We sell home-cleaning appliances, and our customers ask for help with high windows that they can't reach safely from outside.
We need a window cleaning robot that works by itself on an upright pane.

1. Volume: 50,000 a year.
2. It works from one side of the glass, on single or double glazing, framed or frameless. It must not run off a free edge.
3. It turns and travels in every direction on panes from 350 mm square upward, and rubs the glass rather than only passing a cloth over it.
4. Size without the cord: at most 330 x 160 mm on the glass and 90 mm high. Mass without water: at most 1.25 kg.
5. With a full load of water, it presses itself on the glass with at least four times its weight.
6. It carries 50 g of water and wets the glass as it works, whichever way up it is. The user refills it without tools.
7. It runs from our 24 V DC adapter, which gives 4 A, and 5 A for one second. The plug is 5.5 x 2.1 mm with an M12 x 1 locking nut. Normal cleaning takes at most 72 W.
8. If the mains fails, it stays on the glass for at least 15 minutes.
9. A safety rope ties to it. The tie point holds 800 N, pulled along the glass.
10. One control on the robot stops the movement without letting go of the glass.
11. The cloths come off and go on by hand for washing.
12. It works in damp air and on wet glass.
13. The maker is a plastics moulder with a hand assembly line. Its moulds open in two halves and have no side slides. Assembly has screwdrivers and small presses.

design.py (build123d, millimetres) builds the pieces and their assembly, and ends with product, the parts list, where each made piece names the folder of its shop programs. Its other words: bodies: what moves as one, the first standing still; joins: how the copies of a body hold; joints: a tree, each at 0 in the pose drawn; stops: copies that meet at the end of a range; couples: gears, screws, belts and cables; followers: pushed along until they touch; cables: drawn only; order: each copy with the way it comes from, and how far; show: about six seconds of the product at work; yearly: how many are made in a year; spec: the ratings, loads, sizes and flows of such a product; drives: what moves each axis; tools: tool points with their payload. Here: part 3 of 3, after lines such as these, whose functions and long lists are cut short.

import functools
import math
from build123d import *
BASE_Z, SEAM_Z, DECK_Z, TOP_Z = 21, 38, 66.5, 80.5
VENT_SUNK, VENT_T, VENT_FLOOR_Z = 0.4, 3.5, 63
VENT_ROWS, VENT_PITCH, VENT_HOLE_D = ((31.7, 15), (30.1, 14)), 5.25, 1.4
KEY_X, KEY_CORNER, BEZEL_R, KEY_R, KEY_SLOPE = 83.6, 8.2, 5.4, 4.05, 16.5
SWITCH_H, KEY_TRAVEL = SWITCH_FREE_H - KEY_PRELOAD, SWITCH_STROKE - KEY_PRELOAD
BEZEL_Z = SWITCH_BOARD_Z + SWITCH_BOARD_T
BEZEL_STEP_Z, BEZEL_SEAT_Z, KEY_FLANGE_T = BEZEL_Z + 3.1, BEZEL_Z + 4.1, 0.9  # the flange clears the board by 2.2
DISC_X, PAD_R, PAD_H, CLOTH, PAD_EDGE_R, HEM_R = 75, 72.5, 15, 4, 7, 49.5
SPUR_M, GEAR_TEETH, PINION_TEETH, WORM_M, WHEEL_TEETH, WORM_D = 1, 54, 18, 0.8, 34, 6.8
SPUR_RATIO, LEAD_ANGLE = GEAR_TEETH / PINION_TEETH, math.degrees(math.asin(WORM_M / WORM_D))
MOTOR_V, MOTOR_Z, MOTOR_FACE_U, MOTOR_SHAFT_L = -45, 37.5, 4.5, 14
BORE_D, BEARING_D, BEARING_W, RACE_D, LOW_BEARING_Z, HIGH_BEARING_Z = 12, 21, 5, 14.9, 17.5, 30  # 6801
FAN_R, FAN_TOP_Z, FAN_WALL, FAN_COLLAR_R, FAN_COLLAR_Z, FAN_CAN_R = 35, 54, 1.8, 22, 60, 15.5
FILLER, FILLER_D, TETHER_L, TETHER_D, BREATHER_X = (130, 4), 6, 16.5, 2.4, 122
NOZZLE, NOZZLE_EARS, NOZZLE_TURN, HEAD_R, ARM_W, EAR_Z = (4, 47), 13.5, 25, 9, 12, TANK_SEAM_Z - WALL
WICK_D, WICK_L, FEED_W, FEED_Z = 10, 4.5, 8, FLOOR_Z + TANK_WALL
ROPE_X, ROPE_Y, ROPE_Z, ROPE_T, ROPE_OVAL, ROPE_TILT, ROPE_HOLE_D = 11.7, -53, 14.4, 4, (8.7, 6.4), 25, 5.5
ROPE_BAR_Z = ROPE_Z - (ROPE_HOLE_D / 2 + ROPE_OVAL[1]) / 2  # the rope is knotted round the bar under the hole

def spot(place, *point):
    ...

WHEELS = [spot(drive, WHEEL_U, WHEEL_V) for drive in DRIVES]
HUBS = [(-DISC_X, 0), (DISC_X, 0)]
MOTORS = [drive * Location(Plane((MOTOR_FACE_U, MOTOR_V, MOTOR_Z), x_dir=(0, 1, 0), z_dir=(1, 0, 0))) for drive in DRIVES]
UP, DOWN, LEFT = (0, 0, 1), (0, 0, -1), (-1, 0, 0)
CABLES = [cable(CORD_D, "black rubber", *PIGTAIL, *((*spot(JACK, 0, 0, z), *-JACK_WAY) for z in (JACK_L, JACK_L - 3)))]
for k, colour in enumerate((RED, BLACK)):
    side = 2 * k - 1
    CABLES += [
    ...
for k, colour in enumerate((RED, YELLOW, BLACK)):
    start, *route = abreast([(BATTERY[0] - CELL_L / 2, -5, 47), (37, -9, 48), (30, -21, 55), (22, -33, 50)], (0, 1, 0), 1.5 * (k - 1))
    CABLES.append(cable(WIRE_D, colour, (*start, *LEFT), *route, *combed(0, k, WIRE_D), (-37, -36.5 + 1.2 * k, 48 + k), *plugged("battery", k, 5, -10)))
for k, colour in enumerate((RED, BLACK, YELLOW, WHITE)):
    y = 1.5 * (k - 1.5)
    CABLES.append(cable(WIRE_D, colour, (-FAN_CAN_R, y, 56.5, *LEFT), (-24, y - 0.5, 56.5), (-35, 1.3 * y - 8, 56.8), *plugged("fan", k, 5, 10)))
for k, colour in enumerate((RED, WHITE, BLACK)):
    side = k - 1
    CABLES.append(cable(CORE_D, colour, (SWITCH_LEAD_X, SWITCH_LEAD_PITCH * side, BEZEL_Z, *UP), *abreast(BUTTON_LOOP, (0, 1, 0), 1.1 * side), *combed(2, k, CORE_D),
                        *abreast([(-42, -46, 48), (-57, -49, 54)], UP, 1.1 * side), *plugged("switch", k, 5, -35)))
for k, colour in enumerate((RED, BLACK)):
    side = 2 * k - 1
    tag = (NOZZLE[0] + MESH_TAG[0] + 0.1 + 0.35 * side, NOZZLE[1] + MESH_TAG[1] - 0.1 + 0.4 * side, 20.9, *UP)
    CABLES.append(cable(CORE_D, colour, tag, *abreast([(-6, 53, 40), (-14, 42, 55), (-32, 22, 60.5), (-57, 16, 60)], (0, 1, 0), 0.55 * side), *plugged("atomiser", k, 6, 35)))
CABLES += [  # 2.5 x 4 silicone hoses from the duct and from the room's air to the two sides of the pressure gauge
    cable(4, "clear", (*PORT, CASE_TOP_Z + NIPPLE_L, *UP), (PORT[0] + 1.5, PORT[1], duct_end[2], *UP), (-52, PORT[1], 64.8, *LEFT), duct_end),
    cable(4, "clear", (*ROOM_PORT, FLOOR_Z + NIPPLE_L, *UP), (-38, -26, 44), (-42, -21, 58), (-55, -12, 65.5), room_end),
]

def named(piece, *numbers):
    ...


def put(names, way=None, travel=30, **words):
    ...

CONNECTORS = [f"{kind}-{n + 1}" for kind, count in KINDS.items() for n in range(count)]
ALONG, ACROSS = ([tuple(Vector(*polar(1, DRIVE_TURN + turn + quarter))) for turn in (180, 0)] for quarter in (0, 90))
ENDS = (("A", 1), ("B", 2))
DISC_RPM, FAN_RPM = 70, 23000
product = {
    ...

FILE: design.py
    "joints": [
        *({"name": f"disc {end}", "type": "hinge", "on": "body", "moves": f"disc {end}", "at": [*HUBS[n - 1], LOW_BEARING_Z], "axis": UP} for end, n in ENDS),
        *({"name": f"gear {end}", "type": "hinge", "on": "body", "moves": f"gear {end}", "at": [*WHEELS[n - 1], MOTOR_Z], "axis": UP} for end, n in ENDS),
        *({"name": f"motor {end}", "type": "hinge", "on": "body", "moves": f"motor {end}", "at": spot(MOTORS[n - 1], 0, 0, 0), "axis": ALONG[n - 1]} for end, n in ENDS),
        {"name": "fan", "type": "hinge", "on": "body", "moves": "fan", "at": [0, 0, FAN_TOP_Z], "axis": UP},
        {"name": "button", "type": "slide", "on": "body", "moves": "button", "at": [KEY_X, 0, BEZEL_STEP_Z], "axis": DOWN, "range": [0, KEY_TRAVEL]},
        {"name": "plunger", "type": "slide", "on": "body", "moves": "plunger", "at": [KEY_X, 0, BEZEL_Z], "axis": DOWN, "range": [0, KEY_TRAVEL]},
    ],
    "followers": [{"joint": "plunger", "between": ["Switch plunger-1", "Button-1"], "toward": -1}],  # the switch's own spring holds the button up against the bezel
    "stops": [
        {"joint": "button", "at": 0, "between": ["Button-1", "Button bezel-1"]},
        {"joint": "button", "at": KEY_TRAVEL, "between": ["Button-1", "Switch plunger-1"]},
        {"joint": "plunger", "at": KEY_TRAVEL, "between": ["Switch plunger-1", "Switch-1"]},
    ],
    "couples": [
        *({"follows": f"gear {end}", "drive": f"disc {end}", "ratio": -SPUR_RATIO, "between": [f"Compound gear-{n}", f"Output gear-{n}"]} for end, n in ENDS),
        *({"follows": f"motor {end}", "drive": f"gear {end}", "ratio": -WHEEL_TEETH, "between": [f"Worm-{n}", f"Compound gear-{n}"]} for end, n in ENDS),
    ],
    # Discs: 22 mN m at the motor, 37 at the bridge's current limit, through 102 : 1 at 54 % (greased, friction 0.08 at a lead angle of 6.8 degrees).
    # On an upright pane the body's weight asks 0.8 N m and wiping 0.86, and the seal 0.06 more.
    # Fan: 72 m/s at the blade tips gives 3,400 Pa, of which the vents take 600; the other 2,800 press the pads on with 51 N. That asks 8 mN m, and 24 W at the plug.
    "drives": [
        *({"joint": f"disc {end}", "by": [f"Drive motor-{n}", f"Drive shaft-{n}"], "rated": 1.2, "peak": 2.0, "speed": 6 * DISC_RPM} for end, n in ENDS),
        {"joint": "fan", "by": ["Fan stator-1", "Fan rotor-1"], "rated": 0.014, "peak": 0.028, "speed": 6 * FAN_RPM},
    ],
    "tools": [{"on": "Tank-1", "at": [BREATHER_X, 0, SEAM_Z], "payload_kg": 0.05}],
    # Rails. VDC, 24 V: adapter (4 A, 5 A for a second), locking pigtail (5 A), J1 (10 A) and fuse (6.3 A). It feeds both H-bridges, the charger and BUS.
    # At work it carries 2.6 A; with every drive at its rating 3.8 A, and with every drive at its limit 4.9 A, which the controller ends within a second. The charger waits while the discs turn.
    # BUS, 24 V or the battery's 14.8 V through its switch and the changeover diodes, 1.9 A at most: the fan, the atomiser and the 3.3 V converter. Without mains the discs have no supply.
    # The battery's switch latches on by itself, and a controller in reset leaves it on and the fan at full speed; the 650 mAh carry the fan's 1.7 A for 22 min.
    # 16.8 V, 0.27 A: a charger chip with precharge, end of charge and thermistor input, to the battery, J2. 3.3 V, 0.2 A: controller, radio, gyro, pressure gauge, lamps and sounder.
    # Disc motors, 0.95 A and 1.5 A at the limit: a DRV8870 with a shunt each, J3 and J4. Fan, 1 A and 1.75 A at the limit: its own driver, with speed and tacho, J5.
    # Button: J6; a short press stops the discs and the spray, while the fan keeps the robot on the pane; a long one stops the fan and opens the battery's switch, but only once the gauge shows the robot off the glass. Atomiser: a 108 kHz chopper, J7.
    # Borders: a frame raises the motor current; at a free edge the leading pad leaks and the gauge sees the vacuum fall against the room's air, but only as both pads lose their hold. Sensors that find the edge before a pad passes it are still missing.
    "cables": CABLES,
    "order": [
        put("Chassis-1"),
        put(named("Bearing outer", 1, 2) + named("Bearing inner", 1, 2), UP),
        put(named("Gear pin", 1, 2), UP),

        put(named("Output gear", 1, 2), UP, 40),
        put(named("Bearing outer", 3, 4) + named("Bearing inner", 3, 4), UP),
        put("Gasket-1", UP),
        # Wheel and worm go down together, in mesh. Pins, teeth and worms get 1.5 g a drive of synthetic PTFE grease, fit for plastics.
        *(step for end, n in ENDS for step in (
            {"group": f"motor {end}", "steps": [
                put([f"Drive motor-{n}", f"Drive shaft-{n}"]),
                put(f"Motor plate-{n}", ALONG[n - 1]),
                put(named("Motor screw", 2 * n - 1, 2 * n), ALONG[n - 1]),
                put(f"Worm-{n}", ALONG[n - 1]),
                put([f"Worm bearing outer-{n}", f"Worm bearing inner-{n}"], ALONG[n - 1]),
                put(f"Worm circlip-{n}", UP),
                put(f"Compound gear-{n}", ACROSS[n - 1]),
            ]},
            put(f"@motor {end}", UP),
        )),
        put(named("Wire seal", 1, 2), UP),
        put("Rope eye-1", UP, 45),
        put("Gear cover-1", UP, 35),
        put(named("Gear cover screw", 1, 2, 3, 4), UP),
        {"group": "impeller", "steps": [put("Impeller-1"), put("Impeller shroud-1", DOWN)]},
        {"group": "fan", "steps": [
            put("Fan housing-1"),
            put(["Fan stator-1", "Fan rotor-1"], UP),
            put(named("Fan motor screw", 1, 2, 3), DOWN),
            put("@impeller", DOWN),
            put("Impeller nut-1", DOWN),  # the fan is then run, and balanced to G6.3 at the impeller's ring
        ]},
        put("@fan", UP),
        put(named("Fan screw", 1, 2, 3, 4), UP, 45),
        {"group": "atomiser", "steps": [put("Atomiser-1"), put("Atomiser seat-1", in_place="opened")]},
        put("@atomiser", UP),
        put("Wick-1", UP),
        {"group": "tank", "steps": [put("Tank-1"), put("Feed felt-1", UP), put("Tank lid-1", UP), put("Breather-1", UP), put("Filler plug-1", DOWN)]},
        put("@tank", UP, 40),
        put(named("Nozzle screw", 1, 2), UP),
        put("Battery tape-1", UP),
        put("Battery-1", UP),
        put("Battery guard-1", UP),
        {"group": "board", "steps": [put("Main board-1"), put([f"Socket {name}" for name in CONNECTORS], UP)]},
        put("@board", UP),
        put(named("Board screw", 1, 2, 3), UP),
        {"group": "switch board", "steps": [put("Switch board-1"), put(["Switch-1", "Switch plunger-1"], UP)]},
        {"group": "cover", "steps": [
            put("Top cover-1"),
            put(named("Vent", 1, 2), DOWN, 45),
            put(named("Vent washer", 1, 2, 3, 4, 5, 6), DOWN),
            put("Button bezel-1", DOWN, 40),
            put("Button-1", DOWN, 40),
            put("@switch board", DOWN),
            put(named("Switch screw", 1, 2), DOWN),
            put("Cord bush-1", UP),  # the pigtail's crimped cores go through first, and then click into their plug
            put("Cord clamp-1", path=[[12, 0, 0], [0, 0, -20]]),
            put(named("Clamp screw", 1, 2), DOWN),
        ]},
        put([f"Plug {name}" for name in CONNECTORS], UP),  # the cover lies beside the chassis, on the slack of its two leads
        put("@cover", UP, 45),
        put(named("Shell screw", 1, 2, 3, 4, 5, 6), DOWN, 40),
        put(named("Seal foam", 1, 2), DOWN),
        put(named("Slip ring", 1, 2), DOWN),
        put(named("Drive disc", 1, 2), DOWN),
        put(named("Disc screw", 1, 2), DOWN),
        *(step for end, n in ENDS for step in (
            {"group": f"mop {end}", "steps": [put(f"Pad ring-{n}"), put(f"Rim seal-{n}", UP), put(f"Pad-{n}", DOWN), put(f"Pad hem-{n}", UP)]},
            put(f"@mop {end}", DOWN),
        )),
        put("Power jack-1", (0, -1, 0)),  # it comes on one cord with its bush
    ],
    "show": [
        {"move": {"button": KEY_TRAVEL}, "seconds": 0.3},
        {"move": {"button": 0, "fan": 720}, "seconds": 0.6},
        {"move": {"disc A": 45, "disc B": 360, "fan": 2880}, "seconds": 1.3, "steady": True},
        {"move": {"disc A": -315, "disc B": 315, "fan": 5040}, "seconds": 1.3, "steady": True},
        {"move": {"disc A": -270, "disc B": 675, "fan": 7200}, "seconds": 1.3, "steady": True},
        {"move": {"disc A": -630, "disc B": 630, "fan": 9360}, "seconds": 1.3, "steady": True},
    ],
    "spec": {
        "size": [295, 145, 80], "grams": 1100, "volts": 24, "watts": 72,
        "loads": [
            {"on": "Rope eye-1", "newtons": 800, "way": [0, -1, 0], "at": [ROPE_X, ROPE_Y, ROPE_BAR_Z]},  # 1 m of rope stops a fall of 1 m
            *({"joint": f"disc {end}", "newton_metres": 1.2} for end, _ in ENDS),
        ],
        "flows": [
            *({"of": "air", "bar": 0.028, "in": [x, 23, CLOTH + 1.5], "out": [0, side * VENT_ROWS[0][0], VENT_FLOOR_Z - 0.5], "bore": 1} for (x, _), side in zip(HUBS, (1, -1))),
            {"of": "water", "bar": 0.01, "in": [FILLER[0] - 4, FILLER[1], FEED_Z + 2], "out": [NOZZLE[0] + 3, NOZZLE[1], FEED_Z + FEED_W + 1], "bore": 1},
        ],
    },
}
